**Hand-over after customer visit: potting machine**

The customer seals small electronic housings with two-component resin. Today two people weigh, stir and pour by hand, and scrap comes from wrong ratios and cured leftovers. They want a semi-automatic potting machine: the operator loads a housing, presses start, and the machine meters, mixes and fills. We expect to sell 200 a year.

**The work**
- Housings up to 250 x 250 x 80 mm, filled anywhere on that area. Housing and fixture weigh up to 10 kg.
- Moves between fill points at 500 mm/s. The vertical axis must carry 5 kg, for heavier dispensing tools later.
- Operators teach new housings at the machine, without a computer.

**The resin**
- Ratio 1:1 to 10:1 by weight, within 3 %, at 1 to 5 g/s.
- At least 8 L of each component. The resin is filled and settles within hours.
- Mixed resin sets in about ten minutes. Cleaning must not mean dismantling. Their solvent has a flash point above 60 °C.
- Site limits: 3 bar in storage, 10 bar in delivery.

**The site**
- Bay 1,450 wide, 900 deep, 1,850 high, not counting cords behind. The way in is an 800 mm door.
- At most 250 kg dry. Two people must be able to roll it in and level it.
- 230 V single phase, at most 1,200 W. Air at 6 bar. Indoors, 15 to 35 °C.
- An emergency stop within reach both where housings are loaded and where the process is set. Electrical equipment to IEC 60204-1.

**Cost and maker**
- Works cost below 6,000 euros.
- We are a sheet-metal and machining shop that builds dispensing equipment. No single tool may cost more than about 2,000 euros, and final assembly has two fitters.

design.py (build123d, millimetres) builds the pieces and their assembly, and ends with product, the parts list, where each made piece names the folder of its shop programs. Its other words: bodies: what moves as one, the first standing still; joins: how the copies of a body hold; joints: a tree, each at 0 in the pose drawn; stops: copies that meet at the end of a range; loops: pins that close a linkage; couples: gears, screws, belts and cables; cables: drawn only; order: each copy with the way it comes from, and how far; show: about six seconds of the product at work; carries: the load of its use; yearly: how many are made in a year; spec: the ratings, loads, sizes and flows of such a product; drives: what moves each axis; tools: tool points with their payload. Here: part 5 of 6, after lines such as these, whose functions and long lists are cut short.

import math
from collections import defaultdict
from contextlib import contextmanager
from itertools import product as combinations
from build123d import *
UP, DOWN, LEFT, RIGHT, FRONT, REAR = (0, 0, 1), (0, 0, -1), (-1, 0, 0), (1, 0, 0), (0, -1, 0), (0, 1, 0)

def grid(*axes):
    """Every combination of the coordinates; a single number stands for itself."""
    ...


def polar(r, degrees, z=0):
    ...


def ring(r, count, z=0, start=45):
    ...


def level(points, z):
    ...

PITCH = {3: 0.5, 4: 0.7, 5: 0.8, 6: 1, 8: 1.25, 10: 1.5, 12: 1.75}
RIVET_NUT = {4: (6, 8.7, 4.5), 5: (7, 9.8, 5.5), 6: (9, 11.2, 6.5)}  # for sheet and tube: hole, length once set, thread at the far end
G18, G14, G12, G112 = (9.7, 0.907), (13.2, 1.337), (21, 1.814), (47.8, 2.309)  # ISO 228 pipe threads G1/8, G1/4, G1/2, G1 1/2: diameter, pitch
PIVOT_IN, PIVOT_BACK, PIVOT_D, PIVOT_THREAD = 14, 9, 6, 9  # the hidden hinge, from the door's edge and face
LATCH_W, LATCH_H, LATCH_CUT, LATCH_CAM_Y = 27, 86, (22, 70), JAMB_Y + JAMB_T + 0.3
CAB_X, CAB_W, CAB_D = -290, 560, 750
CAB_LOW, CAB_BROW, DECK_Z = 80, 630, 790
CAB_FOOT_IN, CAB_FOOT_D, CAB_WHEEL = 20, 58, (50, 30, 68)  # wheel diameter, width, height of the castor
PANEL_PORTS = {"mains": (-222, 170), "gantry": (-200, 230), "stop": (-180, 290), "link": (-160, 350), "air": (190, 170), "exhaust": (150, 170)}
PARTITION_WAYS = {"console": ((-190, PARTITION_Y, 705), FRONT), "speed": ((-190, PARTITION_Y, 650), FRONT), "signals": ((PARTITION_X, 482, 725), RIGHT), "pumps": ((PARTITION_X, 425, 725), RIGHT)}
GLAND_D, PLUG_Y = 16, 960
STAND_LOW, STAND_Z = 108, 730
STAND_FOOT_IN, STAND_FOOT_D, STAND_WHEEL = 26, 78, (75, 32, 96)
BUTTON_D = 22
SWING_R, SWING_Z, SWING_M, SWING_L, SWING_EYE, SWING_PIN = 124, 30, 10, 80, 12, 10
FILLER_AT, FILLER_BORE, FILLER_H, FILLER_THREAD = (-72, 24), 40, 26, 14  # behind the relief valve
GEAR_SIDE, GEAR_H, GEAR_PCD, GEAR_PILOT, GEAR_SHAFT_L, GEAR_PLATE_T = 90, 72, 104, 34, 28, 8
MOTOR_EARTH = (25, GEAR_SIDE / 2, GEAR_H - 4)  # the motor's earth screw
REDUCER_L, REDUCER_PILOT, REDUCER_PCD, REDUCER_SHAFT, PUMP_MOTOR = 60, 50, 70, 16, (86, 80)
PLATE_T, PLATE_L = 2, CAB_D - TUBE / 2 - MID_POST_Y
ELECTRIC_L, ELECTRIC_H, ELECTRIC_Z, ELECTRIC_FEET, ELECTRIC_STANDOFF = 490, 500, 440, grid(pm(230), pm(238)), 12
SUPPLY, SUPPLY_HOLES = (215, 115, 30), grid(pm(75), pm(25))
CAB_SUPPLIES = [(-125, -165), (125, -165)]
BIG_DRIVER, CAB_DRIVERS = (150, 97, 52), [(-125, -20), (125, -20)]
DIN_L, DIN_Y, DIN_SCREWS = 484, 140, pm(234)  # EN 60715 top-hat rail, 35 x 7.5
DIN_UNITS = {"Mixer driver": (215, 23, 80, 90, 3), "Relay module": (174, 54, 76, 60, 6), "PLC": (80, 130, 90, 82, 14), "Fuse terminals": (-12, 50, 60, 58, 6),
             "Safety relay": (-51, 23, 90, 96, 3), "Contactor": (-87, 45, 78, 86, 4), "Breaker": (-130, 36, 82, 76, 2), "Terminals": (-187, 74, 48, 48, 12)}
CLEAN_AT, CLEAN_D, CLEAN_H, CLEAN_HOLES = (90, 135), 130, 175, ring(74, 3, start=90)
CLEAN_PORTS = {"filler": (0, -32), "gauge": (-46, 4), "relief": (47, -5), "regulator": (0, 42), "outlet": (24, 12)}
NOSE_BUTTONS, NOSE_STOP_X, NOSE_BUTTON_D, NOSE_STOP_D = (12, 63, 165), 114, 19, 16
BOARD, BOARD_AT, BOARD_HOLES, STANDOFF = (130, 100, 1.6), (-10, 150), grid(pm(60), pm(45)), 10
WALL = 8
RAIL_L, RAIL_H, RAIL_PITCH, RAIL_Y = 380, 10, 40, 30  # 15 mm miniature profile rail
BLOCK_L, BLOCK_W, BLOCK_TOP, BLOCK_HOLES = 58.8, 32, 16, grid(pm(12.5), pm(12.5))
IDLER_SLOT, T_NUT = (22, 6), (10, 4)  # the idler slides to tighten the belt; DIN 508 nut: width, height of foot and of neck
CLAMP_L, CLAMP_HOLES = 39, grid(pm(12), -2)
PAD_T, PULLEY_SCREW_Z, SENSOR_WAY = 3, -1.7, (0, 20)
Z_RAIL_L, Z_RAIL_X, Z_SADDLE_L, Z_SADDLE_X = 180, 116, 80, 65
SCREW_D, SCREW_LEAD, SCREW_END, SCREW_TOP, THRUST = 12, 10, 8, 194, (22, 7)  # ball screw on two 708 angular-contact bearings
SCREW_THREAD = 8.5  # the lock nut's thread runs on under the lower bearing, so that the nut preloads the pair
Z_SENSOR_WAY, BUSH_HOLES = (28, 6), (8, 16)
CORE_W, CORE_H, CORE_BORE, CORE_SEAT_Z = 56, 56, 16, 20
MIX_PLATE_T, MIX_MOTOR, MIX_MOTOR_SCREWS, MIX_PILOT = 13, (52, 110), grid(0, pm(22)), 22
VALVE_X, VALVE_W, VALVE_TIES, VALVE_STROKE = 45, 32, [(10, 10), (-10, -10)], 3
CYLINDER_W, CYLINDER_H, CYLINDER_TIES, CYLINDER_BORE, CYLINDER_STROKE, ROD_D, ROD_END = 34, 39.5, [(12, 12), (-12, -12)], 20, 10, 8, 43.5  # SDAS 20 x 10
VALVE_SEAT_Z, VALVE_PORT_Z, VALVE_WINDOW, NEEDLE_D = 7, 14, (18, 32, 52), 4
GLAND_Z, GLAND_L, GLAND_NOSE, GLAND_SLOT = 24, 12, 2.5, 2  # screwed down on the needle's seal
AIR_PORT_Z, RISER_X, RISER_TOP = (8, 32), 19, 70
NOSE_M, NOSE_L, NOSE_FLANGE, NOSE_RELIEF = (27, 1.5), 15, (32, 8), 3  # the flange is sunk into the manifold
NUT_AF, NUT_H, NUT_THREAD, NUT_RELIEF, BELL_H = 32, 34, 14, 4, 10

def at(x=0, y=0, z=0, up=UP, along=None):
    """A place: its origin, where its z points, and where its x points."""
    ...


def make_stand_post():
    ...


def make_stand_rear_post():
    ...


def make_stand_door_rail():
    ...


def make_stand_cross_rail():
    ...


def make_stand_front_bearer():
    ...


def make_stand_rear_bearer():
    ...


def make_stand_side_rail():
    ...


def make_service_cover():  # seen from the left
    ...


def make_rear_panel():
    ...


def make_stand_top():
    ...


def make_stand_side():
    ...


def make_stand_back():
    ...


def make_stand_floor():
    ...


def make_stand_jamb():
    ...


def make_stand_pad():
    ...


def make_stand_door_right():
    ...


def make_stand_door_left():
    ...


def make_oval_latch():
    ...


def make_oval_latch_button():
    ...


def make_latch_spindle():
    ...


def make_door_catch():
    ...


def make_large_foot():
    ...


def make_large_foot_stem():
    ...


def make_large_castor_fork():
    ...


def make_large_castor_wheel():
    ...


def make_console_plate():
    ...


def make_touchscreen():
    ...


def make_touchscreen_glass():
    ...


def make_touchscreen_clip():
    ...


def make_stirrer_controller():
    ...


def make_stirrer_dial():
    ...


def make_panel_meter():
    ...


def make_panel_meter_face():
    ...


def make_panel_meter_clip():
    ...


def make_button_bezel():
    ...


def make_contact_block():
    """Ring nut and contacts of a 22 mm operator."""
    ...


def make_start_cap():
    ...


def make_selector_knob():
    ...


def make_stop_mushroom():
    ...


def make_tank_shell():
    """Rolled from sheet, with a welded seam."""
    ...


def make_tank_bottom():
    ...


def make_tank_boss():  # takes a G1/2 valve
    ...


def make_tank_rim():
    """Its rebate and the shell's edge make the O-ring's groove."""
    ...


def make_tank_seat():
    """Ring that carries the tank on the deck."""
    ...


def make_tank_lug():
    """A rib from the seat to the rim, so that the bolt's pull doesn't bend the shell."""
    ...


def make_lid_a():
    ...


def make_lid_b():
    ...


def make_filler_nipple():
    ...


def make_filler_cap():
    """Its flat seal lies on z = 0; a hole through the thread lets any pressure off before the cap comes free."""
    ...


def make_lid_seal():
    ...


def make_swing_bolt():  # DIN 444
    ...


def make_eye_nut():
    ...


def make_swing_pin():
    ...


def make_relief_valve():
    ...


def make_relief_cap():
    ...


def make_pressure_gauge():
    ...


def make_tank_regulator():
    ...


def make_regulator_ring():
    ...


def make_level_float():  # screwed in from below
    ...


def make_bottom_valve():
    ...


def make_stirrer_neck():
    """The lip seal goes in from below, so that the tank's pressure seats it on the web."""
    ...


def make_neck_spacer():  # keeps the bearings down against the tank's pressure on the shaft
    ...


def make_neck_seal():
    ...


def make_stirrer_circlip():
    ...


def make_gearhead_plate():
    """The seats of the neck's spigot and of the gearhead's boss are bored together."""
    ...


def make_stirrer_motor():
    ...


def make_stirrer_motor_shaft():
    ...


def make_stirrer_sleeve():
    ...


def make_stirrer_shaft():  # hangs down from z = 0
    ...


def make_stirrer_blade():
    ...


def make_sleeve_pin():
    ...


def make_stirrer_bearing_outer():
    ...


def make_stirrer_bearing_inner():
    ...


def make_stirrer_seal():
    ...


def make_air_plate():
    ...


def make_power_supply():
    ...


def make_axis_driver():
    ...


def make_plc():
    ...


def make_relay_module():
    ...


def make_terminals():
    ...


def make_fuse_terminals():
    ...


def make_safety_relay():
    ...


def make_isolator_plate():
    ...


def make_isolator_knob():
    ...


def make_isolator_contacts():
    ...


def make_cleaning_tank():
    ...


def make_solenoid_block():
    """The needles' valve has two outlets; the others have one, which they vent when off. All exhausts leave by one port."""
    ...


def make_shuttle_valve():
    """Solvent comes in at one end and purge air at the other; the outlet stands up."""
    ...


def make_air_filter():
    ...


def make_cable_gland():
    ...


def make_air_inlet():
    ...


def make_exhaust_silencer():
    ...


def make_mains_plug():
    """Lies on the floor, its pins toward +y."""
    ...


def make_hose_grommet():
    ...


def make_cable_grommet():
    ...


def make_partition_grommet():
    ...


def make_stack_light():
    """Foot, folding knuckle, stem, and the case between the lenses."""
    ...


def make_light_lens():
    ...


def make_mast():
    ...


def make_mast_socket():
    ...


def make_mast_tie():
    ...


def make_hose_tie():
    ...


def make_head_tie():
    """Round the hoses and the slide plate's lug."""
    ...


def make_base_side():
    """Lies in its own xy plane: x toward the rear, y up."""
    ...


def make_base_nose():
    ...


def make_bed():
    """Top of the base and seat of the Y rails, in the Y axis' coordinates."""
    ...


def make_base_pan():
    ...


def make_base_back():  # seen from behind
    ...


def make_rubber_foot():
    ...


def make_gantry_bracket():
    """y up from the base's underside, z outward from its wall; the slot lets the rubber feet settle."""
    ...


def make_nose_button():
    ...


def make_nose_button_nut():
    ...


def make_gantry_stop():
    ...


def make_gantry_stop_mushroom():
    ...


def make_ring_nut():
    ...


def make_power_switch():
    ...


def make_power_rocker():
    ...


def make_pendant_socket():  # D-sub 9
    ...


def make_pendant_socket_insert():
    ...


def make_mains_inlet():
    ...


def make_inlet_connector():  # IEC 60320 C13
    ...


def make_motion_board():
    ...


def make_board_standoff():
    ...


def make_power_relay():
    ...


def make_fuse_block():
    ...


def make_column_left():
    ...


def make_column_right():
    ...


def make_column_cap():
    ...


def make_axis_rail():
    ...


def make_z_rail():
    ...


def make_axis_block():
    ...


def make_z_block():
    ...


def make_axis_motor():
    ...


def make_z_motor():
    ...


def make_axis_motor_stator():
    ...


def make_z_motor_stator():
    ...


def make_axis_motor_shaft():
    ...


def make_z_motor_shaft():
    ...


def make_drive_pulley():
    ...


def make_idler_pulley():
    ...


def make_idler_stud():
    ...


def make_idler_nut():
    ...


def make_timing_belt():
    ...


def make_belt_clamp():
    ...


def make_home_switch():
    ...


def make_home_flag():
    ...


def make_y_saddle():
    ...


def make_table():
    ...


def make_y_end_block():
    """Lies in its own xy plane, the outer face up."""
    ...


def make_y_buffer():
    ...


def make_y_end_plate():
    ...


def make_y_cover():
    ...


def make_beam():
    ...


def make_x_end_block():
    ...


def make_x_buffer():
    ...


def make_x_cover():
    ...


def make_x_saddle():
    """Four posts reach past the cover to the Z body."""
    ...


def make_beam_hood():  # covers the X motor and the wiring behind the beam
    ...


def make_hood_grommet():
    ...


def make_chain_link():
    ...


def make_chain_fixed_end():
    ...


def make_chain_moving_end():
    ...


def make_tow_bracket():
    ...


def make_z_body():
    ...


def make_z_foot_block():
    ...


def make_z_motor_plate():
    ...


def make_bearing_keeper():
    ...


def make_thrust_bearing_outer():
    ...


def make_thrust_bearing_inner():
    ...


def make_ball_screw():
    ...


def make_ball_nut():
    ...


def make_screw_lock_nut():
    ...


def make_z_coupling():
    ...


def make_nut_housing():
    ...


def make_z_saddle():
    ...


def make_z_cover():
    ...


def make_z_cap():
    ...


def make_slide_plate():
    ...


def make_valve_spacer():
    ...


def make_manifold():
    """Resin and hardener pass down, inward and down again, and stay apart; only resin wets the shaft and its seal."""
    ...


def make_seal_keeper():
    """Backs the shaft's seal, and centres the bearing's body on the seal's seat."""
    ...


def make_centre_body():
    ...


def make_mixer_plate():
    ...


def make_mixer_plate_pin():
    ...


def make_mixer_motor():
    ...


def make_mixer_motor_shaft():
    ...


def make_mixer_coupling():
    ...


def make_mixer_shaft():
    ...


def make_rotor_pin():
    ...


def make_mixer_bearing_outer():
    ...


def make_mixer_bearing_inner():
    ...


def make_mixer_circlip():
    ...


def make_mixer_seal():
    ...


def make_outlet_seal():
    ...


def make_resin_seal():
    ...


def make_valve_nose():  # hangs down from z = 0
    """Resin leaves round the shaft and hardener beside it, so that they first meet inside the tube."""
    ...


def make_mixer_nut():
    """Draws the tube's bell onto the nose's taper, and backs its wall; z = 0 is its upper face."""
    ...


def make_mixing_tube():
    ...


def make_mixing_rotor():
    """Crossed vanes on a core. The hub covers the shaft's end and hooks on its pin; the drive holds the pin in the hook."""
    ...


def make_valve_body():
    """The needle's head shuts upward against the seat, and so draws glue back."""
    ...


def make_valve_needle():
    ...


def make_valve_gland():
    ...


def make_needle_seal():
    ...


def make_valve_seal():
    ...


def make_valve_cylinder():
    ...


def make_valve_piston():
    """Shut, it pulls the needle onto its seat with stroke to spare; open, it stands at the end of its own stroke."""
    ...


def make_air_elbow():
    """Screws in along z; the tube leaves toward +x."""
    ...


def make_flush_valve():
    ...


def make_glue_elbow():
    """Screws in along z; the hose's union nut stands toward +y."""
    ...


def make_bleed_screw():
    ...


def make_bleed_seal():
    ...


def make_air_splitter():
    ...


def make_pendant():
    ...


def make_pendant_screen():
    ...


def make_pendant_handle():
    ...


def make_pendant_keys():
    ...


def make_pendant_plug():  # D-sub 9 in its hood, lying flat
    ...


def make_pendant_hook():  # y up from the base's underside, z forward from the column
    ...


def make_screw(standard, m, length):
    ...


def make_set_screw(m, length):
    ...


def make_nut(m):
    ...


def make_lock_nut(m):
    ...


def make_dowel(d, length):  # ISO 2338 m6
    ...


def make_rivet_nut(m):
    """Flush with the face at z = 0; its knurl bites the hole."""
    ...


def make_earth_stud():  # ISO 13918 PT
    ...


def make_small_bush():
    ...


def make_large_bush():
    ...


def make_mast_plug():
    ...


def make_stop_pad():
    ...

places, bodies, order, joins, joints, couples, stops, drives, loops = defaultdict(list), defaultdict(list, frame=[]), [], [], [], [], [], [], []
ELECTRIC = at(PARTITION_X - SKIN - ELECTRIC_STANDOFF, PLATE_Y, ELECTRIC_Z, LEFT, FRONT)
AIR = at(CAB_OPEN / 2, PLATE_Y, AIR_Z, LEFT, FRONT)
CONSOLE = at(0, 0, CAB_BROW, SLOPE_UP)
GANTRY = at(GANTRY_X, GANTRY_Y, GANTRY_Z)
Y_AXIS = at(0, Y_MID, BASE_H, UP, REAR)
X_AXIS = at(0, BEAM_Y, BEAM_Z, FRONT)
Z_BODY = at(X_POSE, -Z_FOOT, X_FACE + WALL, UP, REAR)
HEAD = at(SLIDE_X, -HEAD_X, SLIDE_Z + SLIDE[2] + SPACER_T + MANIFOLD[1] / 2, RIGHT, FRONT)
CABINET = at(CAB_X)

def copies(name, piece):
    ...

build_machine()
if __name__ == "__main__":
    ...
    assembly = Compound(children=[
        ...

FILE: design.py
        *copies("PLC", make_plc()),  # PLC
        *copies("Fuse terminals", make_fuse_terminals()),  # Fuse terminals
        *copies("Safety relay", make_safety_relay()),  # Safety relay
        *copies("Relay module", make_relay_module()),  # Relay module
        *copies("Terminals", make_terminals()),  # Terminals
        *copies("Air plate", make_air_plate()),  # Air plate
        *copies("Cleaning tank", make_cleaning_tank()),  # Cleaning tank
        *copies("Solenoid block", make_solenoid_block()),  # Solenoid block
        *copies("Air filter", make_air_filter()),  # Air filter
        *copies("Shuttle valve", make_shuttle_valve()),  # Shuttle valve
        *copies("Tank shell", make_tank_shell()),  # Tank shell
        *copies("Tank bottom", make_tank_bottom()),  # Tank bottom
        *copies("Tank boss", make_tank_boss()),  # Tank boss
        *copies("Tank seat", make_tank_seat()),  # Tank seat
        *copies("Tank rim", make_tank_rim()),  # Tank rim
        *copies("Tank lug", make_tank_lug()),  # Tank lug
        *copies("Swing bolt", make_swing_bolt()),  # Swing bolt
        *copies("Swing pin", make_swing_pin()),  # Swing pin
        *copies("Bottom valve", make_bottom_valve()),  # Bottom valve
        *copies("Lid seal", make_lid_seal()),  # Lid seal
        *copies("Lid B", make_lid_b()),  # Lid B
        *copies("Filler nipple", make_filler_nipple()),  # Filler nipple
        *copies("Relief valve", make_relief_valve()),  # Relief valve
        *copies("Relief cap", make_relief_cap()),  # Relief cap
        *copies("Pressure gauge", make_pressure_gauge()),  # Pressure gauge
        *copies("Tank regulator", make_tank_regulator()),  # Tank regulator
        *copies("Regulator ring", make_regulator_ring()),  # Regulator ring
        *copies("Filler cap", make_filler_cap()),  # Filler cap
        *copies("Level float", make_level_float()),  # Level float
        *copies("Eye nut", make_eye_nut()),  # Eye nut
        *copies("Lid A", make_lid_a()),  # Lid A
        *copies("Lid earth stud", make_earth_stud()),  # Lid earth stud
        *copies("Neck seal", make_neck_seal()),  # Neck seal
        *copies("Stirrer neck", make_stirrer_neck()),  # Stirrer neck
        *copies("Stirrer seal", make_stirrer_seal()),  # Stirrer seal
        *copies("Stirrer shaft", make_stirrer_shaft()),  # Stirrer shaft
        *copies("Stirrer circlip", make_stirrer_circlip()),  # Stirrer circlip
        *copies("Stirrer bearing outer", make_stirrer_bearing_outer()),  # Stirrer bearing outer
        *copies("Stirrer bearing inner", make_stirrer_bearing_inner()),  # Stirrer bearing inner
        *copies("Stirrer sleeve", make_stirrer_sleeve()),  # Stirrer sleeve
        *copies("Sleeve pin", make_sleeve_pin()),  # Sleeve pin
        *copies("Neck spacer", make_neck_spacer()),  # Neck spacer
        *copies("Gearhead plate", make_gearhead_plate()),  # Gearhead plate
        *copies("Stirrer motor", make_stirrer_motor()),  # Stirrer motor
        *copies("Stirrer motor shaft", make_stirrer_motor_shaft()),  # Stirrer motor shaft
        *copies("Stirrer blade", make_stirrer_blade()),  # Stirrer blade
        *copies("Console plate", make_console_plate()),  # Console plate
        *copies("Touchscreen", make_touchscreen()),  # Touchscreen
        *copies("Touchscreen glass", make_touchscreen_glass()),  # Touchscreen glass
        *copies("Touchscreen clip", make_touchscreen_clip()),  # Touchscreen clip
        *copies("Stirrer controller", make_stirrer_controller()),  # Stirrer controller
        *copies("Stirrer dial", make_stirrer_dial()),  # Stirrer dial
        *copies("Panel meter", make_panel_meter()),  # Panel meter
        *copies("Panel meter face", make_panel_meter_face()),  # Panel meter face
        *copies("Panel meter clip", make_panel_meter_clip()),  # Panel meter clip
        *copies("Selector bezel", make_button_bezel()),  # Selector bezel
        *copies("Selector knob", make_selector_knob()),  # Selector knob
        *copies("Contact block", make_contact_block()),  # Contact block
        *copies("Stop bezel", make_button_bezel()),  # Stop bezel
        *copies("Stop mushroom", make_stop_mushroom()),  # Stop mushroom
        *copies("Start bezel", make_button_bezel()),  # Start bezel
        *copies("Start cap", make_start_cap()),  # Start cap
        *copies("Stack light", make_stack_light()),  # Stack light
        *copies("Red lens", make_light_lens()),  # Red lens
        *copies("Amber lens", make_light_lens()),  # Amber lens
        *copies("Green lens", make_light_lens()),  # Green lens
        *copies("Mast socket", make_mast_socket()),  # Mast socket
        *copies("Mast", make_mast()),  # Mast
        *copies("Mast plug", make_mast_plug()),  # Mast plug
        *copies("Hose grommet", make_hose_grommet()),  # Hose grommet
        *copies("Cable grommet", make_cable_grommet()),  # Cable grommet
        *copies("Mast tie", make_mast_tie()),  # Mast tie
        *copies("Partition grommet", make_partition_grommet()),  # Partition grommet
        *copies("Hose tie", make_hose_tie()),  # Hose tie
        *copies("Rear panel", make_rear_panel()),  # Rear panel
        *copies("Cable gland", make_cable_gland()),  # Cable gland
        *copies("Air inlet", make_air_inlet()),  # Air inlet
        *copies("Exhaust silencer", make_exhaust_silencer()),  # Exhaust silencer
        *copies("Isolator plate", make_isolator_plate()),  # Isolator plate
        *copies("Isolator knob", make_isolator_knob()),  # Isolator knob
        *copies("Isolator contacts", make_isolator_contacts()),  # Isolator contacts
        *copies("Gland nut", make_ring_nut()),  # Gland nut
        *copies("Service cover", make_service_cover()),  # Service cover
        *copies("Mains plug", make_mains_plug()),  # Mains plug
        *copies("Stand door rail", make_stand_door_rail()),  # Stand door rail
        *copies("Stand post", make_stand_post()),  # Stand post
        *copies("Stand side rail", make_stand_side_rail()),  # Stand side rail
        *copies("Stand rear post", make_stand_rear_post()),  # Stand rear post
        *copies("Stand cross rail", make_stand_cross_rail()),  # Stand cross rail
        *copies("Stand front bearer", make_stand_front_bearer()),  # Stand front bearer
        *copies("Stand rear bearer", make_stand_rear_bearer()),  # Stand rear bearer
        *copies("Stand floor", make_stand_floor()),  # Stand floor
        *copies("Stand jamb", make_stand_jamb()),  # Stand jamb
        *copies("Stand pad", make_stand_pad()),  # Stand pad
        *copies("Stand side", make_stand_side()),  # Stand side
        *copies("Stand top", make_stand_top()),  # Stand top
        *copies("Large castor fork", make_large_castor_fork()),  # Large castor fork
        *copies("Large castor wheel", make_large_castor_wheel()),  # Large castor wheel
        *copies("Large foot", make_large_foot()),  # Large foot
        *copies("Large foot stem", make_large_foot_stem()),  # Large foot stem
        *copies("Door catch", make_door_catch()),  # Door catch
        *copies("Stand door left", make_stand_door_left()),  # Stand door left
        *copies("Stand door right", make_stand_door_right()),  # Stand door right
        *copies("Oval latch", make_oval_latch()),  # Oval latch
        *copies("Oval latch button", make_oval_latch_button()),  # Oval latch button
        *copies("Oval latch spindle", make_latch_spindle()),  # Oval latch spindle
        *copies("Stand back", make_stand_back()),  # Stand back
        *copies("Bed", make_bed()),  # Bed
        *copies("Small bush", make_small_bush()),  # Small bush
        *copies("Axis rail", make_axis_rail()),  # Axis rail
        *copies("Axis block", make_axis_block()),  # Axis block
        *copies("Axis motor", make_axis_motor()),  # Axis motor
        *copies("Axis motor stator", make_axis_motor_stator()),  # Axis motor stator
        *copies("Axis motor shaft", make_axis_motor_shaft()),  # Axis motor shaft
        *copies("Drive pulley", make_drive_pulley()),  # Drive pulley
        *copies("Idler stud", make_idler_stud()),  # Idler stud
        *copies("Idler pulley", make_idler_pulley()),  # Idler pulley
        *copies("Idler nut", make_idler_nut()),  # Idler nut
        *copies("Timing belt", make_timing_belt()),  # Timing belt
        *copies("Belt clamp", make_belt_clamp()),  # Belt clamp
        *copies("Home switch", make_home_switch()),  # Home switch
        *copies("Y saddle", make_y_saddle()),  # Y saddle
        *copies("Home flag", make_home_flag()),  # Home flag
        *copies("Y end block", make_y_end_block()),  # Y end block
        *copies("Y buffer", make_y_buffer()),  # Y buffer
        *copies("Stop pad", make_stop_pad()),  # Stop pad
        *copies("Y end plate", make_y_end_plate()),  # Y end plate
        *copies("Y cover", make_y_cover()),  # Y cover
        *copies("Table", make_table()),  # Table
        *copies("Base side", make_base_side()),  # Base side
        *copies("Base nose", make_base_nose()),  # Base nose
        *copies("Nose earth stud", make_earth_stud()),  # Nose earth stud
        *copies("Nose button", make_nose_button()),  # Nose button
        *copies("Nose button nut", make_nose_button_nut()),  # Nose button nut
        *copies("Gantry stop", make_gantry_stop()),  # Gantry stop
        *copies("Gantry stop mushroom", make_gantry_stop_mushroom()),  # Gantry stop mushroom
        *copies("Gantry stop nut", make_ring_nut()),  # Gantry stop nut
        *copies("Power switch", make_power_switch()),  # Power switch
        *copies("Power rocker", make_power_rocker()),  # Power rocker
        *copies("Pendant socket", make_pendant_socket()),  # Pendant socket
        *copies("Pendant socket insert", make_pendant_socket_insert()),  # Pendant socket insert
        *copies("Base pan", make_base_pan()),  # Base pan
        *copies("Gantry supply", make_power_supply()),  # Gantry supply
        *copies("Axis driver", make_axis_driver()),  # Axis driver
        *copies("Power relay", make_power_relay()),  # Power relay
        *copies("Fuse block", make_fuse_block()),  # Fuse block
        *copies("Board standoff", make_board_standoff()),  # Board standoff
        *copies("Motion board", make_motion_board()),  # Motion board
        *copies("Rubber foot", make_rubber_foot()),  # Rubber foot
        *copies("Gantry bracket", make_gantry_bracket()),  # Gantry bracket
        *copies("Base back", make_base_back()),  # Base back
        *copies("Mains inlet", make_mains_inlet()),  # Mains inlet
        *copies("Inlet connector", make_inlet_connector()),  # Inlet connector
        *copies("Column left", make_column_left()),  # Column left
        *copies("Column cap", make_column_cap()),  # Column cap
        *copies("Column right", make_column_right()),  # Column right
        *copies("Beam", make_beam()),  # Beam
        *copies("X saddle", make_x_saddle()),  # X saddle
        *copies("X end block", make_x_end_block()),  # X end block
        *copies("X buffer", make_x_buffer()),  # X buffer
        *copies("X cover", make_x_cover()),  # X cover
        *copies("Z body", make_z_body()),  # Z body
        *copies("Z rail", make_z_rail()),  # Z rail
        *copies("Z block", make_z_block()),  # Z block
        *copies("Z saddle", make_z_saddle()),  # Z saddle
        *copies("Ball screw", make_ball_screw()),  # Ball screw
        *copies("Ball nut", make_ball_nut()),  # Ball nut
        *copies("Nut housing", make_nut_housing()),  # Nut housing
        *copies("Z foot block", make_z_foot_block()),  # Z foot block
        *copies("Thrust bearing outer", make_thrust_bearing_outer()),  # Thrust bearing outer
        *copies("Thrust bearing inner", make_thrust_bearing_inner()),  # Thrust bearing inner
        *copies("Bearing keeper", make_bearing_keeper()),  # Bearing keeper
        *copies("Screw lock nut", make_screw_lock_nut()),  # Screw lock nut
        *copies("Z motor plate", make_z_motor_plate()),  # Z motor plate
        *copies("Z motor", make_z_motor()),  # Z motor
        *copies("Z motor stator", make_z_motor_stator()),  # Z motor stator
        *copies("Z motor shaft", make_z_motor_shaft()),  # Z motor shaft
        *copies("Z coupling", make_z_coupling()),  # Z coupling
        *copies("Large bush", make_large_bush()),  # Large bush
        *copies("Tow bracket", make_tow_bracket()),  # Tow bracket
        *copies("Z cover", make_z_cover()),  # Z cover
        *copies("Z cap", make_z_cap()),  # Z cap
        *copies("Slide plate", make_slide_plate()),  # Slide plate
        *copies("Manifold", make_manifold()),  # Manifold
        *copies("Flush valve", make_flush_valve()),  # Flush valve
        *copies("Bleed seal", make_bleed_seal()),  # Bleed seal
        *copies("Bleed screw", make_bleed_screw()),  # Bleed screw
        *copies("Resin seal", make_resin_seal()),  # Resin seal
        *copies("Outlet seal", make_outlet_seal()),  # Outlet seal
        *copies("Valve nose", make_valve_nose()),  # Valve nose
        *copies("Mixer seal", make_mixer_seal()),  # Mixer seal
        *copies("Seal keeper", make_seal_keeper()),  # Seal keeper
        *copies("Centre body", make_centre_body()),  # Centre body
        *copies("Valve seal", make_valve_seal()),  # Valve seal

        *copies("Valve body", make_valve_body()),  # Valve body
        *copies("Needle seal", make_needle_seal()),  # Needle seal
        *copies("Valve gland", make_valve_gland()),  # Valve gland
        *copies("Valve needle", make_valve_needle()),  # Valve needle
        *copies("Valve cylinder", make_valve_cylinder()),  # Valve cylinder
        *copies("Valve piston", make_valve_piston()),  # Valve piston
        *copies("Air elbow", make_air_elbow()),  # Air elbow
        *copies("Glue elbow", make_glue_elbow()),  # Glue elbow
        *copies("Mixer shaft", make_mixer_shaft()),  # Mixer shaft
        *copies("Mixer circlip", make_mixer_circlip()),  # Mixer circlip
        *copies("Mixer bearing outer", make_mixer_bearing_outer()),  # Mixer bearing outer
        *copies("Mixer bearing inner", make_mixer_bearing_inner()),  # Mixer bearing inner
        *copies("Rotor pin", make_rotor_pin()),  # Rotor pin
        *copies("Mixer coupling", make_mixer_coupling()),  # Mixer coupling
        *copies("Mixer plate pin", make_mixer_plate_pin()),  # Mixer plate pin
        *copies("Mixer plate", make_mixer_plate()),  # Mixer plate
        *copies("Mixer motor", make_mixer_motor()),  # Mixer motor
        *copies("Mixer motor shaft", make_mixer_motor_shaft()),  # Mixer motor shaft
        *copies("Mixing tube", make_mixing_tube()),  # Mixing tube
        *copies("Mixing rotor", make_mixing_rotor()),  # Mixing rotor
        *copies("Mixer nut", make_mixer_nut()),  # Mixer nut
        *copies("Valve spacer", make_valve_spacer()),  # Valve spacer
        *copies("Air splitter", make_air_splitter()),  # Air splitter
        *copies("Head tie", make_head_tie()),  # Head tie
        *copies("Beam hood", make_beam_hood()),  # Beam hood
        *copies("Hood grommet", make_hood_grommet()),  # Hood grommet
        *copies("Chain fixed end", make_chain_fixed_end()),  # Chain fixed end
        *copies("Chain link", make_chain_link()),  # Chain link
        *copies("Chain moving end", make_chain_moving_end()),  # Chain moving end
        *copies("Pendant hook", make_pendant_hook()),  # Pendant hook
        *copies("Pendant", make_pendant()),  # Pendant
        *copies("Pendant handle", make_pendant_handle()),  # Pendant handle
        *copies("Pendant screen", make_pendant_screen()),  # Pendant screen
        *copies("Pendant keys", make_pendant_keys()),  # Pendant keys
        *copies("Pendant plug", make_pendant_plug()),  # Pendant plug
        *copies("Nut M4", make_nut(4)),  # Nut M4
        *copies("Button screw M6x10", make_screw("ISO7380", 6, 10)),  # Button screw M6x10
        *copies("Thin nut M12", make_nut(12)),  # Thin nut M12
        *copies("Rivet nut M4", make_rivet_nut(4)),  # Rivet nut M4
        *copies("Button screw M4x8", make_screw("ISO7380", 4, 8)),  # Button screw M4x8
        *copies("Rivet nut M6", make_rivet_nut(6)),  # Rivet nut M6
        *copies("Cap screw M6x14", make_screw("ISO4762", 6, 14)),  # Cap screw M6x14
        *copies("Cap screw M6x70", make_screw("ISO4762", 6, 70)),  # Cap screw M6x70
        *copies("Lock nut M6", make_lock_nut(6)),  # Lock nut M6
        *copies("Button screw M6x16", make_screw("ISO7380", 6, 16)),  # Button screw M6x16
        *copies("Rivet nut M5", make_rivet_nut(5)),  # Rivet nut M5
        *copies("Button screw M4x6", make_screw("ISO7380", 4, 6)),  # Button screw M4x6
        *copies("Button screw M4x12", make_screw("ISO7380", 4, 12)),  # Button screw M4x12
        *copies("Button screw M4x10", make_screw("ISO7380", 4, 10)),  # Button screw M4x10
        *copies("Button screw M5x12", make_screw("ISO7380", 5, 12)),  # Button screw M5x12
        *copies("Cap screw M4x16", make_screw("ISO4762", 4, 16)),  # Cap screw M4x16
        *copies("Button screw M6x14", make_screw("ISO7380", 6, 14)),  # Button screw M6x14
        *copies("Cap screw M6x20", make_screw("ISO4762", 6, 20)),  # Cap screw M6x20
        *copies("Cap screw M5x14", make_screw("ISO4762", 5, 14)),  # Cap screw M5x14
        *copies("Button screw M4x16", make_screw("ISO7380", 4, 16)),  # Button screw M4x16
        *copies("Button screw M5x16", make_screw("ISO7380", 5, 16)),  # Button screw M5x16
        *copies("Button screw M3x8", make_screw("ISO7380", 3, 8)),  # Button screw M3x8
        *copies("Dowel 3x8", make_dowel(3, 8)),  # Dowel 3x8
        *copies("Dowel 3x10", make_dowel(3, 10)),  # Dowel 3x10
        *copies("Cap screw M3x10", make_screw("ISO4762", 3, 10)),  # Cap screw M3x10
        *copies("Set screw M4x4", make_set_screw(4, 4)),  # Set screw M4x4
        *copies("Cap screw M4x12", make_screw("ISO4762", 4, 12)),  # Cap screw M4x12
        *copies("Button screw M3x6", make_screw("ISO7380", 3, 6)),  # Button screw M3x6
        *copies("Button screw M3x5", make_screw("ISO7380", 3, 5)),  # Button screw M3x5
        *copies("Cap screw M3x8", make_screw("ISO4762", 3, 8)),  # Cap screw M3x8
        *copies("Dowel 4x16", make_dowel(4, 16)),  # Dowel 4x16
        *copies("Button screw M4x18", make_screw("ISO7380", 4, 18)),  # Button screw M4x18
        *copies("Button screw M3x10", make_screw("ISO7380", 3, 10)),  # Button screw M3x10
        *copies("Lock nut M3", make_lock_nut(3)),  # Lock nut M3
        *copies("Dowel 5x16", make_dowel(5, 16)),  # Dowel 5x16
        *copies("Cap screw M5x35", make_screw("ISO4762", 5, 35)),  # Cap screw M5x35
        *copies("Cap screw M5x40", make_screw("ISO4762", 5, 40)),  # Cap screw M5x40
        *copies("Cap screw M4x20", make_screw("ISO4762", 4, 20)),  # Cap screw M4x20
        *copies("Cap screw M4x35", make_screw("ISO4762", 4, 35)),  # Cap screw M4x35
        *copies("Dowel 4x24", make_dowel(4, 24)),  # Dowel 4x24
        *copies("Set screw M6x6", make_set_screw(6, 6)),  # Set screw M6x6
        *copies("Cap screw M3x20", make_screw("ISO4762", 3, 20)),  # Cap screw M3x20
        *copies("Cap screw M4x30", make_screw("ISO4762", 4, 30)),  # Cap screw M4x30
        *copies("Cap screw M3x40", make_screw("ISO4762", 3, 40)),  # Cap screw M3x40
        *copies("Cap screw M3x18", make_screw("ISO4762", 3, 18)),  # Cap screw M3x18
        *copies("Set screw M3x4", make_set_screw(3, 4)),  # Set screw M3x4
        *copies("Cap screw M4x50", make_screw("ISO4762", 4, 50)),  # Cap screw M4x50
    ])

# ================================================================ the product
WHITE, SLATE, SILVER = "#e4e2dd paint", "#474a56 paint", "#d9d9dc paint"
S235, DC01, DX51, AL, AL63, AL52, SS, SS303 = "mild steel S235", "steel DC01", "galvanised steel DX51D", "aluminium 6061-T6", "aluminium 6063-T6", "aluminium 5052-H32", "stainless steel 304", "stainless steel 303"
pieces = {}


def made(material, finish, *names, **more):
    for name in names:
        pieces[name] = {"folder": name.lower().replace(" ", "_"), "material": material, "finish": finish, **more}


def bought(what, *parts, **more):
    """parts: (name, material, finish, grams, threads ...)"""
    for name, material, finish, grams, *threads in parts:
        pieces[name] = {"bought": what, "material": material, "finish": finish, "grams": grams, **more}
        if threads:
            pieces[name]["threads"] = [t for listed in threads for t in listed]


def thread(size, points, length, way=DOWN, male=False):
    d, pitch = size if isinstance(size, tuple) else (size, PITCH[size])
    return [{"male": male, "d": d, "pitch": pitch, "from": list(p), "to": [a + length * b for a, b in zip(p, way)]} for p in points]


def stud(size, length):
    return thread(size, [(0, 0, 0)], length, DOWN, True)


ORIGIN = [(0, 0, 0)]
made(S235, WHITE, "Cabinet front post", "Cabinet rear post left", "Cabinet rear post right", "Cabinet mid post left", "Cabinet mid post right", "Cabinet cross rail", "Cabinet sill", "Cabinet lintel",
     "Cabinet low rail", "Cabinet high rail", "Stand post", "Stand rear post", "Stand door rail", "Stand cross rail", "Stand front bearer", "Stand rear bearer", "Stand side rail", "Cabinet pad", "Stand pad", "Cabinet floor", "Cabinet jamb", "Stand jamb", "Mast pad")
made(DC01, WHITE, "Cabinet side", "Cabinet side left", "Service cover", "Partition", "Deck", "Rear panel", "Stand top", "Stand side", "Stand back", "Stand floor")
made(DC01, SLATE, "Cabinet door", "Stand door left", "Stand door right")
made(DC01, "#59607a paint", "Console plate")
made(DC01, "#5d5f68 paint", "Y end plate")
made(DC01, SILVER, "Beam hood", "Base back", "Pendant hook")
made(DC01, "zinc steel", "Tow bracket", "Bearing keeper")
made(S235, "zinc steel", "Pump bracket", "Gantry bracket")
made(DX51, "zinc steel", "Electrical plate", "Air plate", "Coupling guard")
made(SS, "stainless steel", "Tank shell", "Tank bottom", "Tank boss", "Tank rim", "Tank seat", "Tank lug", "Lid A", "Lid B", "Stirrer neck", "Neck spacer", "Stirrer sleeve", "Stirrer shaft", "Stirrer blade",
     "Drip tray", "Mast", "Mast socket", "Y cover", "Home flag")
made(SS303, "stainless steel", "Valve needle", "Mixer shaft", "Seal keeper")
made(SS303, "stainless steel", "Valve body", threads=thread(G18, [(0, 0, VALVE_WINDOW[1])], VALVE_WINDOW[1] - GLAND_Z - 2) + thread(G18, [(VALVE_W / 2, 0, VALVE_PORT_Z)], 8, LEFT))
made(SS303, "stainless steel", "Valve nose", threads=thread(NOSE_M, [(0, 0, -NOSE_FLANGE[1] - NOSE_RELIEF)], NOSE_L - NOSE_RELIEF, male=True))
made(SS303, "stainless steel", "Mixer nut", threads=thread(NOSE_M, ORIGIN, NUT_THREAD))
made(AL, SILVER, "Base side")
made(AL63, SILVER, "Base nose", "Column left", "Column right", "Beam", "Z body")
made(AL63, "aluminium", "Z saddle")
made(AL52, SILVER, "X cover", "Z cover", "Z cap", "Column cap")
made(AL52, "aluminium", "Base pan")
made(AL, "aluminium", "Bed", "Y saddle", "Table", "Y end block", "X end block", "X saddle", "Z foot block", "Z motor plate", "Nut housing", "Slide plate", "Valve spacer", "Manifold", "Centre body", "Mixer plate", "Gearhead plate")
made("brass C360", "brass", "Mixer coupling")
made("brass C360", "brass", "Valve gland", threads=thread(G18, [(0, 0, GLAND_L)], GLAND_L - GLAND_NOSE - 1, male=True))
made("FR4", "green", "Motion board")

BLACK, ZINC, STEEL, RUBBER = "black plastic", "zinc steel", "stainless steel", "black rubber"
for kind, size in (("Square", "square"), ("Oval", "oval")):
    bought(f"flush cabinet latch, {size}, push button and quarter-turn cam", (f"{kind} latch", "zinc", "chrome", 110), (f"{kind} latch button", "zinc", "#e0362c plastic" if kind == "Square" else "chrome", 3), (f"{kind} latch spindle", "steel", ZINC, 7, thread(4, [(0, 0, LATCH_CAM_Y + 2.8)], 9)))
bought("cam tongue 32 for a flush latch", ("Latch cam", "steel", ZINC, 13))
bought("spring clip for a flush latch", ("Latch clip", "spring steel", ZINC, 15))
bought("magnetic door catch 40 N", ("Door catch", "ABS", "white plastic", 12))
bought("stepped screw 6 x 5, M4 x 9", ("Pivot screw", "steel", "blackened steel", 4, stud(4, PIVOT_THREAD)))
bought("nylon spacer 6.2 x 12 x 2.4", ("Pivot washer", "PA6", "white plastic", 0.2))
for size, d, low, wheel, tyre, grams in (("Small", CAB_FOOT_D, CAB_LOW, CAB_WHEEL, "#4a342a plastic", 70), ("Large", STAND_FOOT_D, STAND_LOW, STAND_WHEEL, "#d6cf9c plastic", 150)):
    bought(f"levelling foot {d}, M12", (f"{size} foot", "PA6", BLACK, 0.6 * grams), (f"{size} foot stem", "steel", ZINC, 90, thread(12, [(0, 0, d / 4 + 13)], low + 7 - d / 4, UP, True)))
    bought(f"swivel castor {wheel[0]}, plate fixing", (f"{size} castor fork", "steel", ZINC, 2.4 * grams), (f"{size} castor wheel", "PA6", tyre, 0.8 * grams))
bought("touchscreen 7 inch, 24 V 8 W", ("Touchscreen", "ABS", "#4f5468 plastic", 520), ("Touchscreen glass", "glass", "#a9b0cf plastic", 60))
bought("panel clip frame for a 7 inch screen", ("Touchscreen clip", "PA6", BLACK, 28))
bought("stirrer speed regulator 60 x 100 for a 90 W AC gear motor, 230 V", ("Stirrer controller", "ABS", "#3b3d4a plastic", 280), ("Stirrer dial", "aluminium", "chrome", 8))
bought("panel batch counter and timer 48 x 48, 24 V", ("Panel meter", "ABS", "#33354a plastic", 140), ("Panel meter face", "PC", "#c4c6d4 plastic", 2))
bought("panel clip frame 48 x 48", ("Panel meter clip", "PA6", "white plastic", 5))
for kind, what, head, colour in (("Selector", "selector switch 22 mm, 2 positions", "Selector knob", BLACK), ("Stop", "emergency stop button 22 mm, 40 mm head", "Stop mushroom", "#ee4046 plastic"), ("Start", "start push button 22 mm, flush", "Start cap", "#0a9a58 plastic")):
    bought(what, (f"{kind} bezel", "zinc", "chrome", 30, stud((BUTTON_D, 1.5), 16)), (head, "ABS", colour, {"Selector": 3, "Stop": 9, "Start": 0.6}[kind]))
bought("contact block with ring nut M22, 2 contacts, 3 A", ("Contact block", "PA6", BLACK, 35, thread((BUTTON_D, 1.5), ORIGIN, 16)))
bought("O-ring 205 x 3.5, FKM", ("Lid seal", "rubber FKM", RUBBER, 12))
bought("O-ring 54 x 2.5, FKM", ("Neck seal", "rubber FKM", RUBBER, 1.6))
for name, size, grams in (("Stirrer", 15, 0.7), ("Mixer", 5, 0.07)):
    bought(f"retaining ring for a {size} mm shaft, to DIN 471, stainless", (f"{name} circlip", "stainless spring steel 301", STEEL, grams))
bought("O-ring 10 x 1.5, FKM", ("Valve seal", "rubber FKM", RUBBER, 0.1))
bought("O-ring 3 x 1, FKM", ("Outlet seal", "rubber FKM", RUBBER, 0.02))
bought("O-ring 8 x 1, FKM", ("Resin seal", "rubber FKM", RUBBER, 0.04))
bought("bonded seal M6, 11 x 1, self-centring FKM lip", ("Bleed seal", SS, STEEL, 0.5))
bought("eye bolt DIN 444 M10 x 80, stainless", ("Swing bolt", SS, STEEL, 62, thread(SWING_M, [(0, 0, SWING_L)], 26, DOWN, True)))
bought("ring nut M10, tall pattern, stainless", ("Eye nut", SS, STEEL, 80, thread(SWING_M, ORIGIN, 14, UP)))
for name, size, grams in (("Swing pin", "10 x 24", 9), ("Sleeve pin", "4 x 24", 1.5), ("Mixer plate pin", "3 x 12", 0.4), ("Rotor pin", "1.5 x 8", 0.07)):  # oversize when free; drawn as fitted and without the slot
    bought(f"spring pin ISO 8752 {size}, stainless", (name, "stainless spring steel 301", STEEL, grams))
bought("weld nipple G1 1/2 x 26, stainless", ("Filler nipple", SS, STEEL, 105, thread(G112, [(0, 0, FILLER_H)], FILLER_THREAD + 2, DOWN, True)))
bought("vented pressure cap G1 1/2 with FKM flat seal, 10 bar, stainless", ("Filler cap", SS, STEEL, 160, thread(G112, ORIGIN, FILLER_THREAD)))
bought("relief valve G1/4, 3 bar", ("Relief valve", "brass", "brass", 30, stud(G14, 9)), ("Relief cap", "PP", "#e8362a plastic", 3))
bought("pressure gauge 40, G1/4, 4 bar", ("Pressure gauge", SS, STEEL, 70, stud(G14, 9)))
bought("air regulator G1/4, 4 bar, relieving, with inlet elbow", ("Tank regulator", "aluminium", BLACK, 150, stud(G14, 9), thread((28, 1), [(24, 0, 40)], 8, RIGHT, True)), ("Regulator ring", "ABS", "#e8362a plastic", 3, thread((28, 1), [(24, 0, 40)], 8, RIGHT)))
bought("float level switch G1/4, 270 long, 24 V, M8 plug", ("Level float", SS, STEEL, 80, stud(G14, 14)))
bought("ball valve G1/2 with hose tail, stainless", ("Bottom valve", SS, STEEL, 170, stud(G12, 12)))
bought("AC gear motor 230 V 90 W, 90-frame parallel-shaft gearhead 30:1, thermal cut-out, plug-in lead, earth screw", ("Stirrer motor", "aluminium", "#77787a paint", 4100, thread(6, ring(GEAR_PCD / 2, 4), 14, UP), thread(4, [MOTOR_EARTH], 8, FRONT)), ("Stirrer motor shaft", "steel", "steel", 60))
for name, what, grams in (("Stirrer bearing", "BEARING 6002", 30), ("Mixer bearing", "BEARING 625", 5), ("Thrust bearing", "angular contact bearing 708, 8 x 22 x 7", 12)):
    bought(what, (f"{name} outer", "bearing steel", "steel", 0.7 * grams), (f"{name} inner", "bearing steel", "steel", 0.3 * grams))
for name, what, grams in (("Stirrer seal", "pressure lip seal 15 x 26 x 7, 10 bar", 4), ("Mixer seal", "pressure lip seal 5 x 10 x 4, PTFE-faced, 25 bar", 0.4), ("Needle seal", "U-cup rod seal 4 x 8 x 4, 100 bar", 0.2)):
    bought(f"{what}, FKM", (name, "rubber FKM", RUBBER, grams))
for letter, volume in (("A", 3), ("B", 1.2)):
    bought(f"gear metering pump {volume} mL a turn, PTFE shaft seal, bypass valve set to 10 bar", (f"Gear pump {letter}", "stainless steel 420", STEEL, 1750), (f"Gear pump {letter} shaft", "stainless steel 420", STEEL, 55))
bought("stepper motor NEMA 34, 4.5 N m, 5.5 A, with planetary reducer 5:1", ("Pump reducer", "steel", "steel", 1900, thread(6, ring(REDUCER_PCD / 2, 4, start=0), 12)), ("Pump motor", "steel", "black paint", 2300), ("Pump reducer shaft", "steel", "steel", 95))
bought("jaw coupling 40, bores 12 and 16, keyed, with clamp hubs", ("Jaw coupling", "aluminium", "aluminium", 150))
for name, rating in (("Pump supply", "48 V 350 W, 7.3 A"), ("Logic supply", "24 V 350 W, 14.6 A"), ("Gantry supply", "24 V 350 W, 14.6 A")):
    bought(f"enclosed power supply {rating}, 215 x 115 x 30", (name, "aluminium", "aluminium", 720, thread(4, level(SUPPLY_HOLES, 0), 5, UP)))
bought("stepper driver 24 to 80 V, 7.2 A", ("Pump driver", "aluminium", "black paint", 550))
bought("stepper driver 20 to 50 V, 4.2 A", ("Axis driver", "aluminium", "black paint", 230))
bought("top-hat rail 35 x 7.5, 484 long", ("DIN rail", "steel", ZINC, 150))
for name, what, colour, grams in (("PLC", "PLC 24 V, 18 inputs, 14 outputs, 2 pulse trains, 1 analogue output", "#3a3d42 plastic", 480), ("Breaker", "circuit breaker with residual current trip, 2-pole 230 V 10 A, 30 mA", "white plastic", 220), ("Contactor", "contactor 12 A, 3 poles and a mirror contact, coil 24 V", "#9b9ea3 plastic", 350),
                                  ("Relay module", "relay module, 9 slim relays 24 V, 6 A", "#2f7d4a plastic", 130), ("Terminals", "terminal blocks 12 x 2.5 mm2 with earth", "#8d9096 plastic", 110),
                                  ("Fuse terminals", "fuse terminals, 6 x 5 x 20, 24 and 48 V", "#8d9096 plastic", 100), ("Safety relay", "emergency stop relay 24 V, 2 channels, 3 safety contacts 8 A, monitored reset", "#e6c52c plastic", 180),
                                  ("Mixer driver", "DC motor driver 24 V, 10 A, speed input, soft start, current limit and stall trip", "#3a3d42 plastic", 110)):
    bought(f"{what}, rail clip", (name, "PA6 V0", colour, grams))
bought("main switch 2-pole 230 V 20 A, lockable, 22 mm fixing", ("Isolator plate", "PA6 V0", "#e6c52c plastic", 26, stud((BUTTON_D, 1.5), 16)), ("Isolator knob", "PA6 V0", "#d8262c plastic", 20), ("Isolator contacts", "PA6 V0", BLACK, 85, thread((BUTTON_D, 1.5), ORIGIN, 16)))
bought("weld standoff M5 x 12, tapped", ("Plate standoff", "steel", "copper", 5.5, thread(5, ORIGIN, ELECTRIC_STANDOFF, UP)))
bought("solvent pressure tank 2 L, 6 bar, with filler neck, dip tube and three G1/4 ports", ("Cleaning tank", SS, STEEL, 1500, thread(G112, [(*CLEAN_PORTS["filler"], CLEAN_H + FILLER_H)], FILLER_THREAD + 2, DOWN, True),
       thread(G14, level([CLEAN_PORTS[name] for name in ("gauge", "relief", "regulator")], CLEAN_H), 10)))
bought("solenoid valves 24 V 3 W, spring return, on a manifold with one exhaust: one 5/2 and four 3/2, normally closed", ("Solenoid block", "aluminium", "aluminium", 740))
bought("shuttle valve, tube 4, stainless with FKM seals", ("Shuttle valve", SS, STEEL, 70))
bought("air filter and regulator G1/4, 10 bar", ("Air filter", "aluminium", "#55585e paint", 260))
bought("GLAND M16", ("Cable gland", "PA6", BLACK, 8))
bought("push-in bulkhead union M16 x 1.5, tube 8", ("Air inlet", "brass", "nickel", 30, stud((GLAND_D, 1.5), 22)))
bought("bulkhead silencer M16 x 1.5, tube 8", ("Exhaust silencer", "brass", "brass", 45, stud((GLAND_D, 1.5), 22)))
bought("lock nut M16 x 1.5", ("Gland nut", "PA6", BLACK, 1, thread((GLAND_D, 1.5), ORIGIN, 4, UP)))
for name, size in (("Hose grommet", "40 x 2"), ("Cable grommet", "20 x 2, with sealing membrane"), ("Partition grommet", "40 x 1.2, with sealing membrane"), ("Hood grommet", "20 x 1.2")):
    bought(f"rubber grommet {size}", (name, "rubber", RUBBER, 2))
bought("stack light 50 mm, 24 V 5 W, three tiers, folding foot", ("Stack light", "ABS", "#f1ece6 plastic", 210), ("Red lens", "PC", "#c4202f plastic", 25), ("Amber lens", "PC", "#e39410 plastic", 25), ("Green lens", "PC", "#0aa85c plastic", 25))
for (m, (_, length, threaded)), grams in zip(RIVET_NUT.items(), (1.1, 1.6, 3.4)):
    bought(f"rivet nut M{m}, knurled, reduced head", (f"Rivet nut M{m}", "steel", ZINC, grams, thread(m, [(0, 0, -length)], threaded, UP)))
for name, material, finish, grams in (("Earth stud", "steel", "copper", 1.2), ("Lid earth stud", SS, STEEL, 1.2), ("Nose earth stud", "aluminium", "aluminium", 0.4)):
    bought(f"weld stud M4 x 12, {material}, for earthing", (name, material, finish, grams, thread(4, [(0, 0, 12)], 11, DOWN, True)))
bought("toothed lock washer 4.3, to DIN 6798 A", ("Lock washer", "spring steel", ZINC, 0.15))
bought("crimped ring lug M4, 2.5 mm2", ("Earth lug", "copper", "#e6c52c plastic", 1.2))
for name, hole in zip(("Small bush", "Large bush"), BUSH_HOLES):
    bought(f"ribbed nylon cable bush for a {hole} mm hole", (name, "PA6", BLACK, 0.03 * hole))
bought("ribbed end plug for tube 20 x 3", ("Mast plug", "PE", BLACK, 1.5))
for name, length in (("Mast tie", 150), ("Hose tie", 100), ("Head tie", 120)):
    bought(f"cable tie 5 x {length}", (name, "PA6", BLACK, length / 150))
bought("rubber foot 38 x 12 with steel washer", ("Rubber foot", "rubber", RUBBER, 15))
bought("flat steel push button M19, momentary, 24 V 2 A", ("Nose button", SS, STEEL, 20, stud((NOSE_BUTTON_D, 1), 16)))
bought("panel nut M19 x 1", ("Nose button nut", "brass", "nickel", 3, thread((NOSE_BUTTON_D, 1), ORIGIN, 3, UP)))
bought("emergency stop button 16 mm, 30 mm head, 2 NC", ("Gantry stop", "PA6", "#e6c52c plastic", 14, stud((NOSE_STOP_D, 1), 14)), ("Gantry stop mushroom", "ABS", "#e63543 plastic", 6))
bought("panel nut M16 x 1", ("Gantry stop nut", "PA6", BLACK, 1, thread((NOSE_STOP_D, 1), ORIGIN, 4, UP)))
bought("lit rocker switch 32 x 25, 2-pole, 16 A, 230 V", ("Power switch", "PA6 V0", BLACK, 12), ("Power rocker", "PC", "#d8262c plastic", 2))
bought("D-sub socket, 9 ways", ("Pendant socket", "steel", "nickel", 6), ("Pendant socket insert", "PBT-GF30", "#3f7fd0 plastic", 1))
bought("D-sub plug with hood, 9 ways", ("Pendant plug", "ABS", "#8b8e94 plastic", 16))
bought("mains inlet IEC C14, 230 V 10 A, with fuse", ("Mains inlet", "PA6 V0", BLACK, 14))
bought("cord connector IEC C13, 10 A", ("Inlet connector", "PVC", BLACK, 22))
bought("mains plug with earth, 230 V 16 A", ("Mains plug", "PVC", BLACK, 45))
bought("power relay 30 A, 2 contacts, coil 24 V, flange fixing", ("Power relay", "PA6 V0", BLACK, 60))
bought("blade fuse block, 4 ways, 24 V, flange fixing", ("Fuse block", "PA6 V0", BLACK, 50))
bought("hexagon standoff M3 x 10", ("Board standoff", "brass", "brass", 1.6, thread(3, ORIGIN, STANDOFF, UP)))
for name, length in (("Axis", RAIL_L), ("Z", Z_RAIL_L)):
    bought(f"profile rail and carriage miniature 15, long, {length} long, 6.37 kN", (f"{name} rail", "bearing steel", "ground steel", 1.06 * length), (f"{name} block", "bearing steel", "ground steel", 92, thread(3, level(BLOCK_HOLES, BLOCK_TOP), 4)))
for name, extra, grams in (("Axis", "", 106), ("Z", ", with spring-applied brake 24 V 1 N m", 400)):
    bought(f"stepper motor NEMA 23, 56 x 56, D shaft 8, 1.2 N m, 2.8 A{extra}", (f"{name} motor", "aluminium", "aluminium", grams), (f"{name} motor stator", "laminated steel", "black paint", 560), (f"{name} motor shaft", "steel", "ground steel", 30))
bought("timing pulley HTD 3M, 20 teeth, 9 mm belt, bore 8", ("Drive pulley", "aluminium", "aluminium", 11, thread(4, [(8, 0, PULLEY_SCREW_Z)], 4, LEFT)))
bought("idler pulley HTD 3M, 20 teeth, two sealed ball bearings on an M5 stud with hexagon socket", ("Idler stud", "steel", "steel", 5.4, stud(5, WALL + T_NUT[1])), ("Idler pulley", "aluminium", "aluminium", 12))
bought("T-nut DIN 508 M5 x 6", ("Idler nut", "steel", "blackened steel", 4, thread(5, [(0, 0, T_NUT[1])], 2 * T_NUT[1])))
bought("timing belt HTD 3M, 9 wide, steel cords, 804 long", ("Timing belt", "rubber", RUBBER, 19), flexible=True)
bought("toothed belt clamp HTD 3M, 9 wide", ("Belt clamp", "aluminium", "aluminium", 18, thread(3, level(CLAMP_HOLES, BLOCK_TOP), 6)))
bought("slotted photo switch 24 V, NPN", ("Home switch", "PBT-GF30", BLACK, 3))
bought("polyurethane buffer 15 x 25, 90 Shore A, M4 stud", ("X buffer", "TPU", RUBBER, 8, stud(4, 7)))
bought("polyurethane buffer 10 x 15, 90 Shore A, M4 stud", ("Y buffer", "TPU", RUBBER, 3, stud(4, 7)))
bought("FOOT 10x3", ("Stop pad", "rubber", RUBBER, 0.3))
bought("drag chain 16 x 30, pitch 20, R 38, with end brackets", *[(f"Chain {part}", "PA6-GF30", "#3c3c48 plastic", 4) for part in ("link", "fixed end", "moving end")])
bought("ball screw and nut 12 x 10, thread 160 long", ("Ball screw", "bearing steel", "bright steel", 150, thread((SCREW_END, 1), [(0, 0, 1)], SCREW_THREAD, UP, True)), ("Ball nut", "bearing steel", "grey steel", 137))
bought("bearing lock nut M8 x 1", ("Screw lock nut", "steel", "blackened steel", 3, thread((SCREW_END, 1), ORIGIN, 6, UP)))
bought("flexible clamp coupling 20 x 24, bores 8", ("Z coupling", "aluminium", "aluminium", 16))
bought("DC motor 52 mm, 24 V 50 W, 2.8 A, 3000 rpm", ("Mixer motor", "steel", "#2c2a2e paint", 850, thread(3, level(MIX_MOTOR_SCREWS, 0), 7, UP)), ("Mixer motor shaft", "steel", "steel", 12))
bought("disposable dynamic mixing tube 14 x 164, rotor with bayonet hub", ("Mixing tube", "PP", "#9db7c2 plastic", 7), ("Mixing rotor", "acetal (POM)", "#4f8fb5 plastic", 3))
bought("compact air cylinder SDAS, bore 20, stroke 10, double-acting", ("Valve cylinder", "aluminium", "aluminium", 92, thread(5, grid(CYLINDER_W / 2, 0, AIR_PORT_Z), 5, LEFT)), ("Valve piston", "stainless steel", STEEL, 22, thread(NEEDLE_D, [(0, 0, ROD_END - CORE_H)], 8, UP)))
bought("push-in elbow M5, tube 4", ("Air elbow", "PBT-GF30", BLACK, 3, stud(5, 4)))
bought("elbow check valve M5, tube 4, opens at 0.5 bar, holds 16 bar, stainless with FKM seat", ("Flush valve", SS, STEEL, 8, stud(5, 4)))
bought("push-in Y splitter, tube 4", ("Air splitter", "PBT-GF30", "#4a63c4 plastic", 5))
bought("hose elbow G1/8 with union nut", ("Glue elbow", "brass", "#c9b48e metal", 55, stud(G18, 7)))
bought("bleed screw M6", ("Bleed screw", SS, STEEL, 7, stud(6, 7)))
bought("teach pendant, 24 V, colour screen, 28 keys", ("Pendant", "ABS", "#55555c plastic", 380), ("Pendant handle", "ABS", "#ee7a22 plastic", 6), ("Pendant screen", "glass", "#3c3b42 plastic", 10), ("Pendant keys", "silicone", "#b4c0d2 plastic", 11))
STANDARDS = {"Cap screw": "ISO4762", "Button screw": "ISO7380", "Set screw": "ISO4026", "Thin nut": "ISO4035", "Nut": "ISO4032", "Lock nut": "ISO10511", "Dowel": "ISO2338"}
for name in places:
    kind, _, size = name.rpartition(" ")
    if kind in STANDARDS and name not in pieces:
        pieces[name] = {"bought": f"{STANDARDS[kind]} {size}", "finish": STEEL, "material": SS}

# ================================================================ cables and hoses
# Rails
#   230 V 10 A    mains cord 3 x 1.5 mm2 > main switch > terminals > breaker with 30 mA trip > logic supply
#   earth         terminals > studs on the electrical plate, frame, door, rear panel, service cover, console and lid A > the stirrer motor's earth screw;
#                 gantry inlet > its pan, back, nose, bed and supply; the sides, columns and beam are screwed together on faces that the coat leaves bare
#   230 V keyed   breaker > contactor > pump supply, the gantry's cord, and through relay 9 the stirrer controller
#   48 V 7.3 A    pump supply > fuses 1 and 2 (5 A) > two pump drivers
#   24 V 14.6 A   logic supply > fuse 3 (2 A): PLC, touchscreen, meter, floats; fuse 4 (1 A): safety relay and coils; fuse 5 (2 A): solenoids, stack light; fuse 6 (6.3 A, slow): mixer
#   24 V keyed    fuse 6 > the contactor's third pole > mixer driver; fuse 5 > the safety relay's contact 2 > relays 1 to 5 and 9, and the enable inputs of the pump and mixer drivers
#   24 V 14.6 A   gantry inlet > fuse > rocker switch > gantry supply > blade fuse 2 A > motion board; gantry supply > power relay > blade fuses 5 A > three axis drivers
#   24 V 0.3 A    the Z driver's blade fuse > pin 3 of the board's supply plug > fuse 1.5 A > Z brake; it meets the board's own 24 V nowhere
# Plugs on the motion board, all JST; those of one series and size share one pin-out
#   VH 3: supply and brake feed; PH 2: brake; PH 3: axis drivers; PH 4: pendant; XH 2: buttons and the relay's contact; XH 3: home switches; XH 4: link
# Stop circuit
#   Each of the safety relay's two channels runs through one contact of the console's stop button and one of the gantry's.
#   Its contact 1 feeds the contactor's coil, contact 2 the keyed 24 V, contact 3 the gantry's power relay: so each drive has two cuts, and the gantry stops whatever cord feeds it.
#   Either button cuts every drive: the Z brake falls in, the solenoids drop back, shut both needles and vent the tanks.
#   The first selector resets, if the contactor's mirror contact shows that it has opened. A reset starts nothing: the start button is an input of the PLC.
# Loads and inputs
#   pump motors A, B   5.5 A   pump drivers 7.2 A, pulses from the PLC      4 x 1 mm2 through the partition
#   stirrer motor      0.9 A   stirrer controller                           5 x 0.75 mm2 through the deck
#   mixer motor        2.8 A   mixer driver 10 A, limit 7.5 A, stall trip   2 x 0.75 mm2 along the mast; speed from the PLC, and its trip stops the pumps
#   solenoids          0.6 A   relays 1 to 5: needles, tank A, tank B, solvent tank, purge air; stack light: relays 6 to 8
#   floats, the second selector, start and the safety relay's signal: PLC inputs
#   X, Y, Z motors     2.8 A   axis drivers 4.2 A, pulses from the board    4 x 0.75 mm2; X up the left column, Z on through the drag chain
#   Z brake            0.3 A   fed behind the power relay, switched by the board   beside the Z motor's cable; the board lets it fall in when its feed is under 21 V
#   home switches X, Y, Z, three buttons and the power relay's second contact: inputs of the board; pendant: its serial port; dispense and ready: link to the PLC
# Air and solvent
#   6 bar from the filter to the solenoids; each of the three tanks has its own regulator, gauge and 3 bar relief valve; all exhaust air leaves by the rear silencer.
#   Flush, with both needles shut: solvent and then purge air > shuttle valve > check valve on the manifold > round the shaft > mixing tube.
cables = []
GREY, EARTH, HOSE, TUBING = "#8b8e94 plastic", "#8fb52a plastic", "#cfcfd2 plastic", "#d8d8de plastic"


def measured_on(place):
    return lambda x, y, z: (place * Pos(x, y, z)).position


cab, gear, air, desk = [measured_on(CABINET * place) for place in (Location(), ELECTRIC, AIR, CONSOLE)]
base, bed, beam, upright, head = [measured_on(GANTRY * place) for place in (Location(), Y_AXIS, X_AXIS, X_AXIS * Z_BODY, X_AXIS * Z_BODY * HEAD)]


def rounded(v):
    return [round(a, 2) + 0.0 for a in v]


def cable(d, finish, *way, r=None):
    """way: corners, which are rounded to r; (point, heading) where the heading is given; a body's name before the points that it carries."""
    body, nodes, through = "frame", [], []
    for item in way:
        if isinstance(item, str):
            body = item
        else:
            nodes.append((body, *(item if isinstance(item, tuple) else (item, None))))
    for k, (body, p, heading) in enumerate(nodes):
        back, ahead = p - nodes[max(k - 1, 0)][1], nodes[min(k + 1, len(nodes) - 1)][1] - p
        if heading is not None or not (back.length and ahead.length):
            passes = [(p, back + ahead if heading is None else heading)]
        else:
            room = min(back.length * (0.96 if k == 1 else 0.48), ahead.length * (0.96 if k == len(nodes) - 2 else 0.48))
            cut = min(room, (r or 3.5 * d) * math.tan(math.radians(back.get_angle(ahead) / 2)))
            passes = [(p - back.normalized() * cut, back), (p + ahead.normalized() * cut, ahead)] if cut > 0.5 else [(p, ahead)]
        through += [[body, rounded(q), rounded(v.normalized())] for q, v in passes]
    cables.append({"d": d, "finish": finish, "through": through})


def terminal(name, offset, lane, z=30):
    """From a rail unit's upper or lower terminals to the lane above or below the rail."""
    x, half = DIN_UNITS[name][0] + offset, DIN_UNITS[name][2] / 2
    return [gear(x, DIN_Y + math.copysign(half, lane - DIN_Y), z), gear(x, lane, z)]


def supply_terminal(k, offset, z):
    x, y = CAB_SUPPLIES[k][0] + SUPPLY[0] / 2 - 8, CAB_SUPPLIES[k][1] + offset
    return [gear(x, y, PLATE_T + 16), gear(x, y, z)]


def driver_terminal(k, offset, lane):
    x, y = CAB_DRIVERS[k][0] + offset, CAB_DRIVERS[k][1] + BIG_DRIVER[1] / 2
    return [gear(x, y, 12), gear(x, lane, 12)]


def behind_console(spot, deep, offset=0):
    return [desk(spot[0] + offset, spot[1], -deep - 45), desk(spot[0] + offset, spot[1], -deep)]


def port(name, y):
    return cab(PANEL_PORTS[name][0], CAB_D + y, PANEL_PORTS[name][1])


def through_wall(name, k, reach=28):
    """Out of the electrics' bay, at the kth of eight places in a grommet."""
    spot, face = PARTITION_WAYS[name]
    return [measured_on(CABINET * at(*spot, face))(*polar(11, 45 * k, out)) for out in (-reach, reach)]


def to_console(name, k):
    """Through the partition, round its corner and on in front of tank A."""
    inside, outside = through_wall(name, k, 26)
    return [inside, outside, outside + Vector(85, 0, 0), cab(-40, 228, outside.Z - 25)]
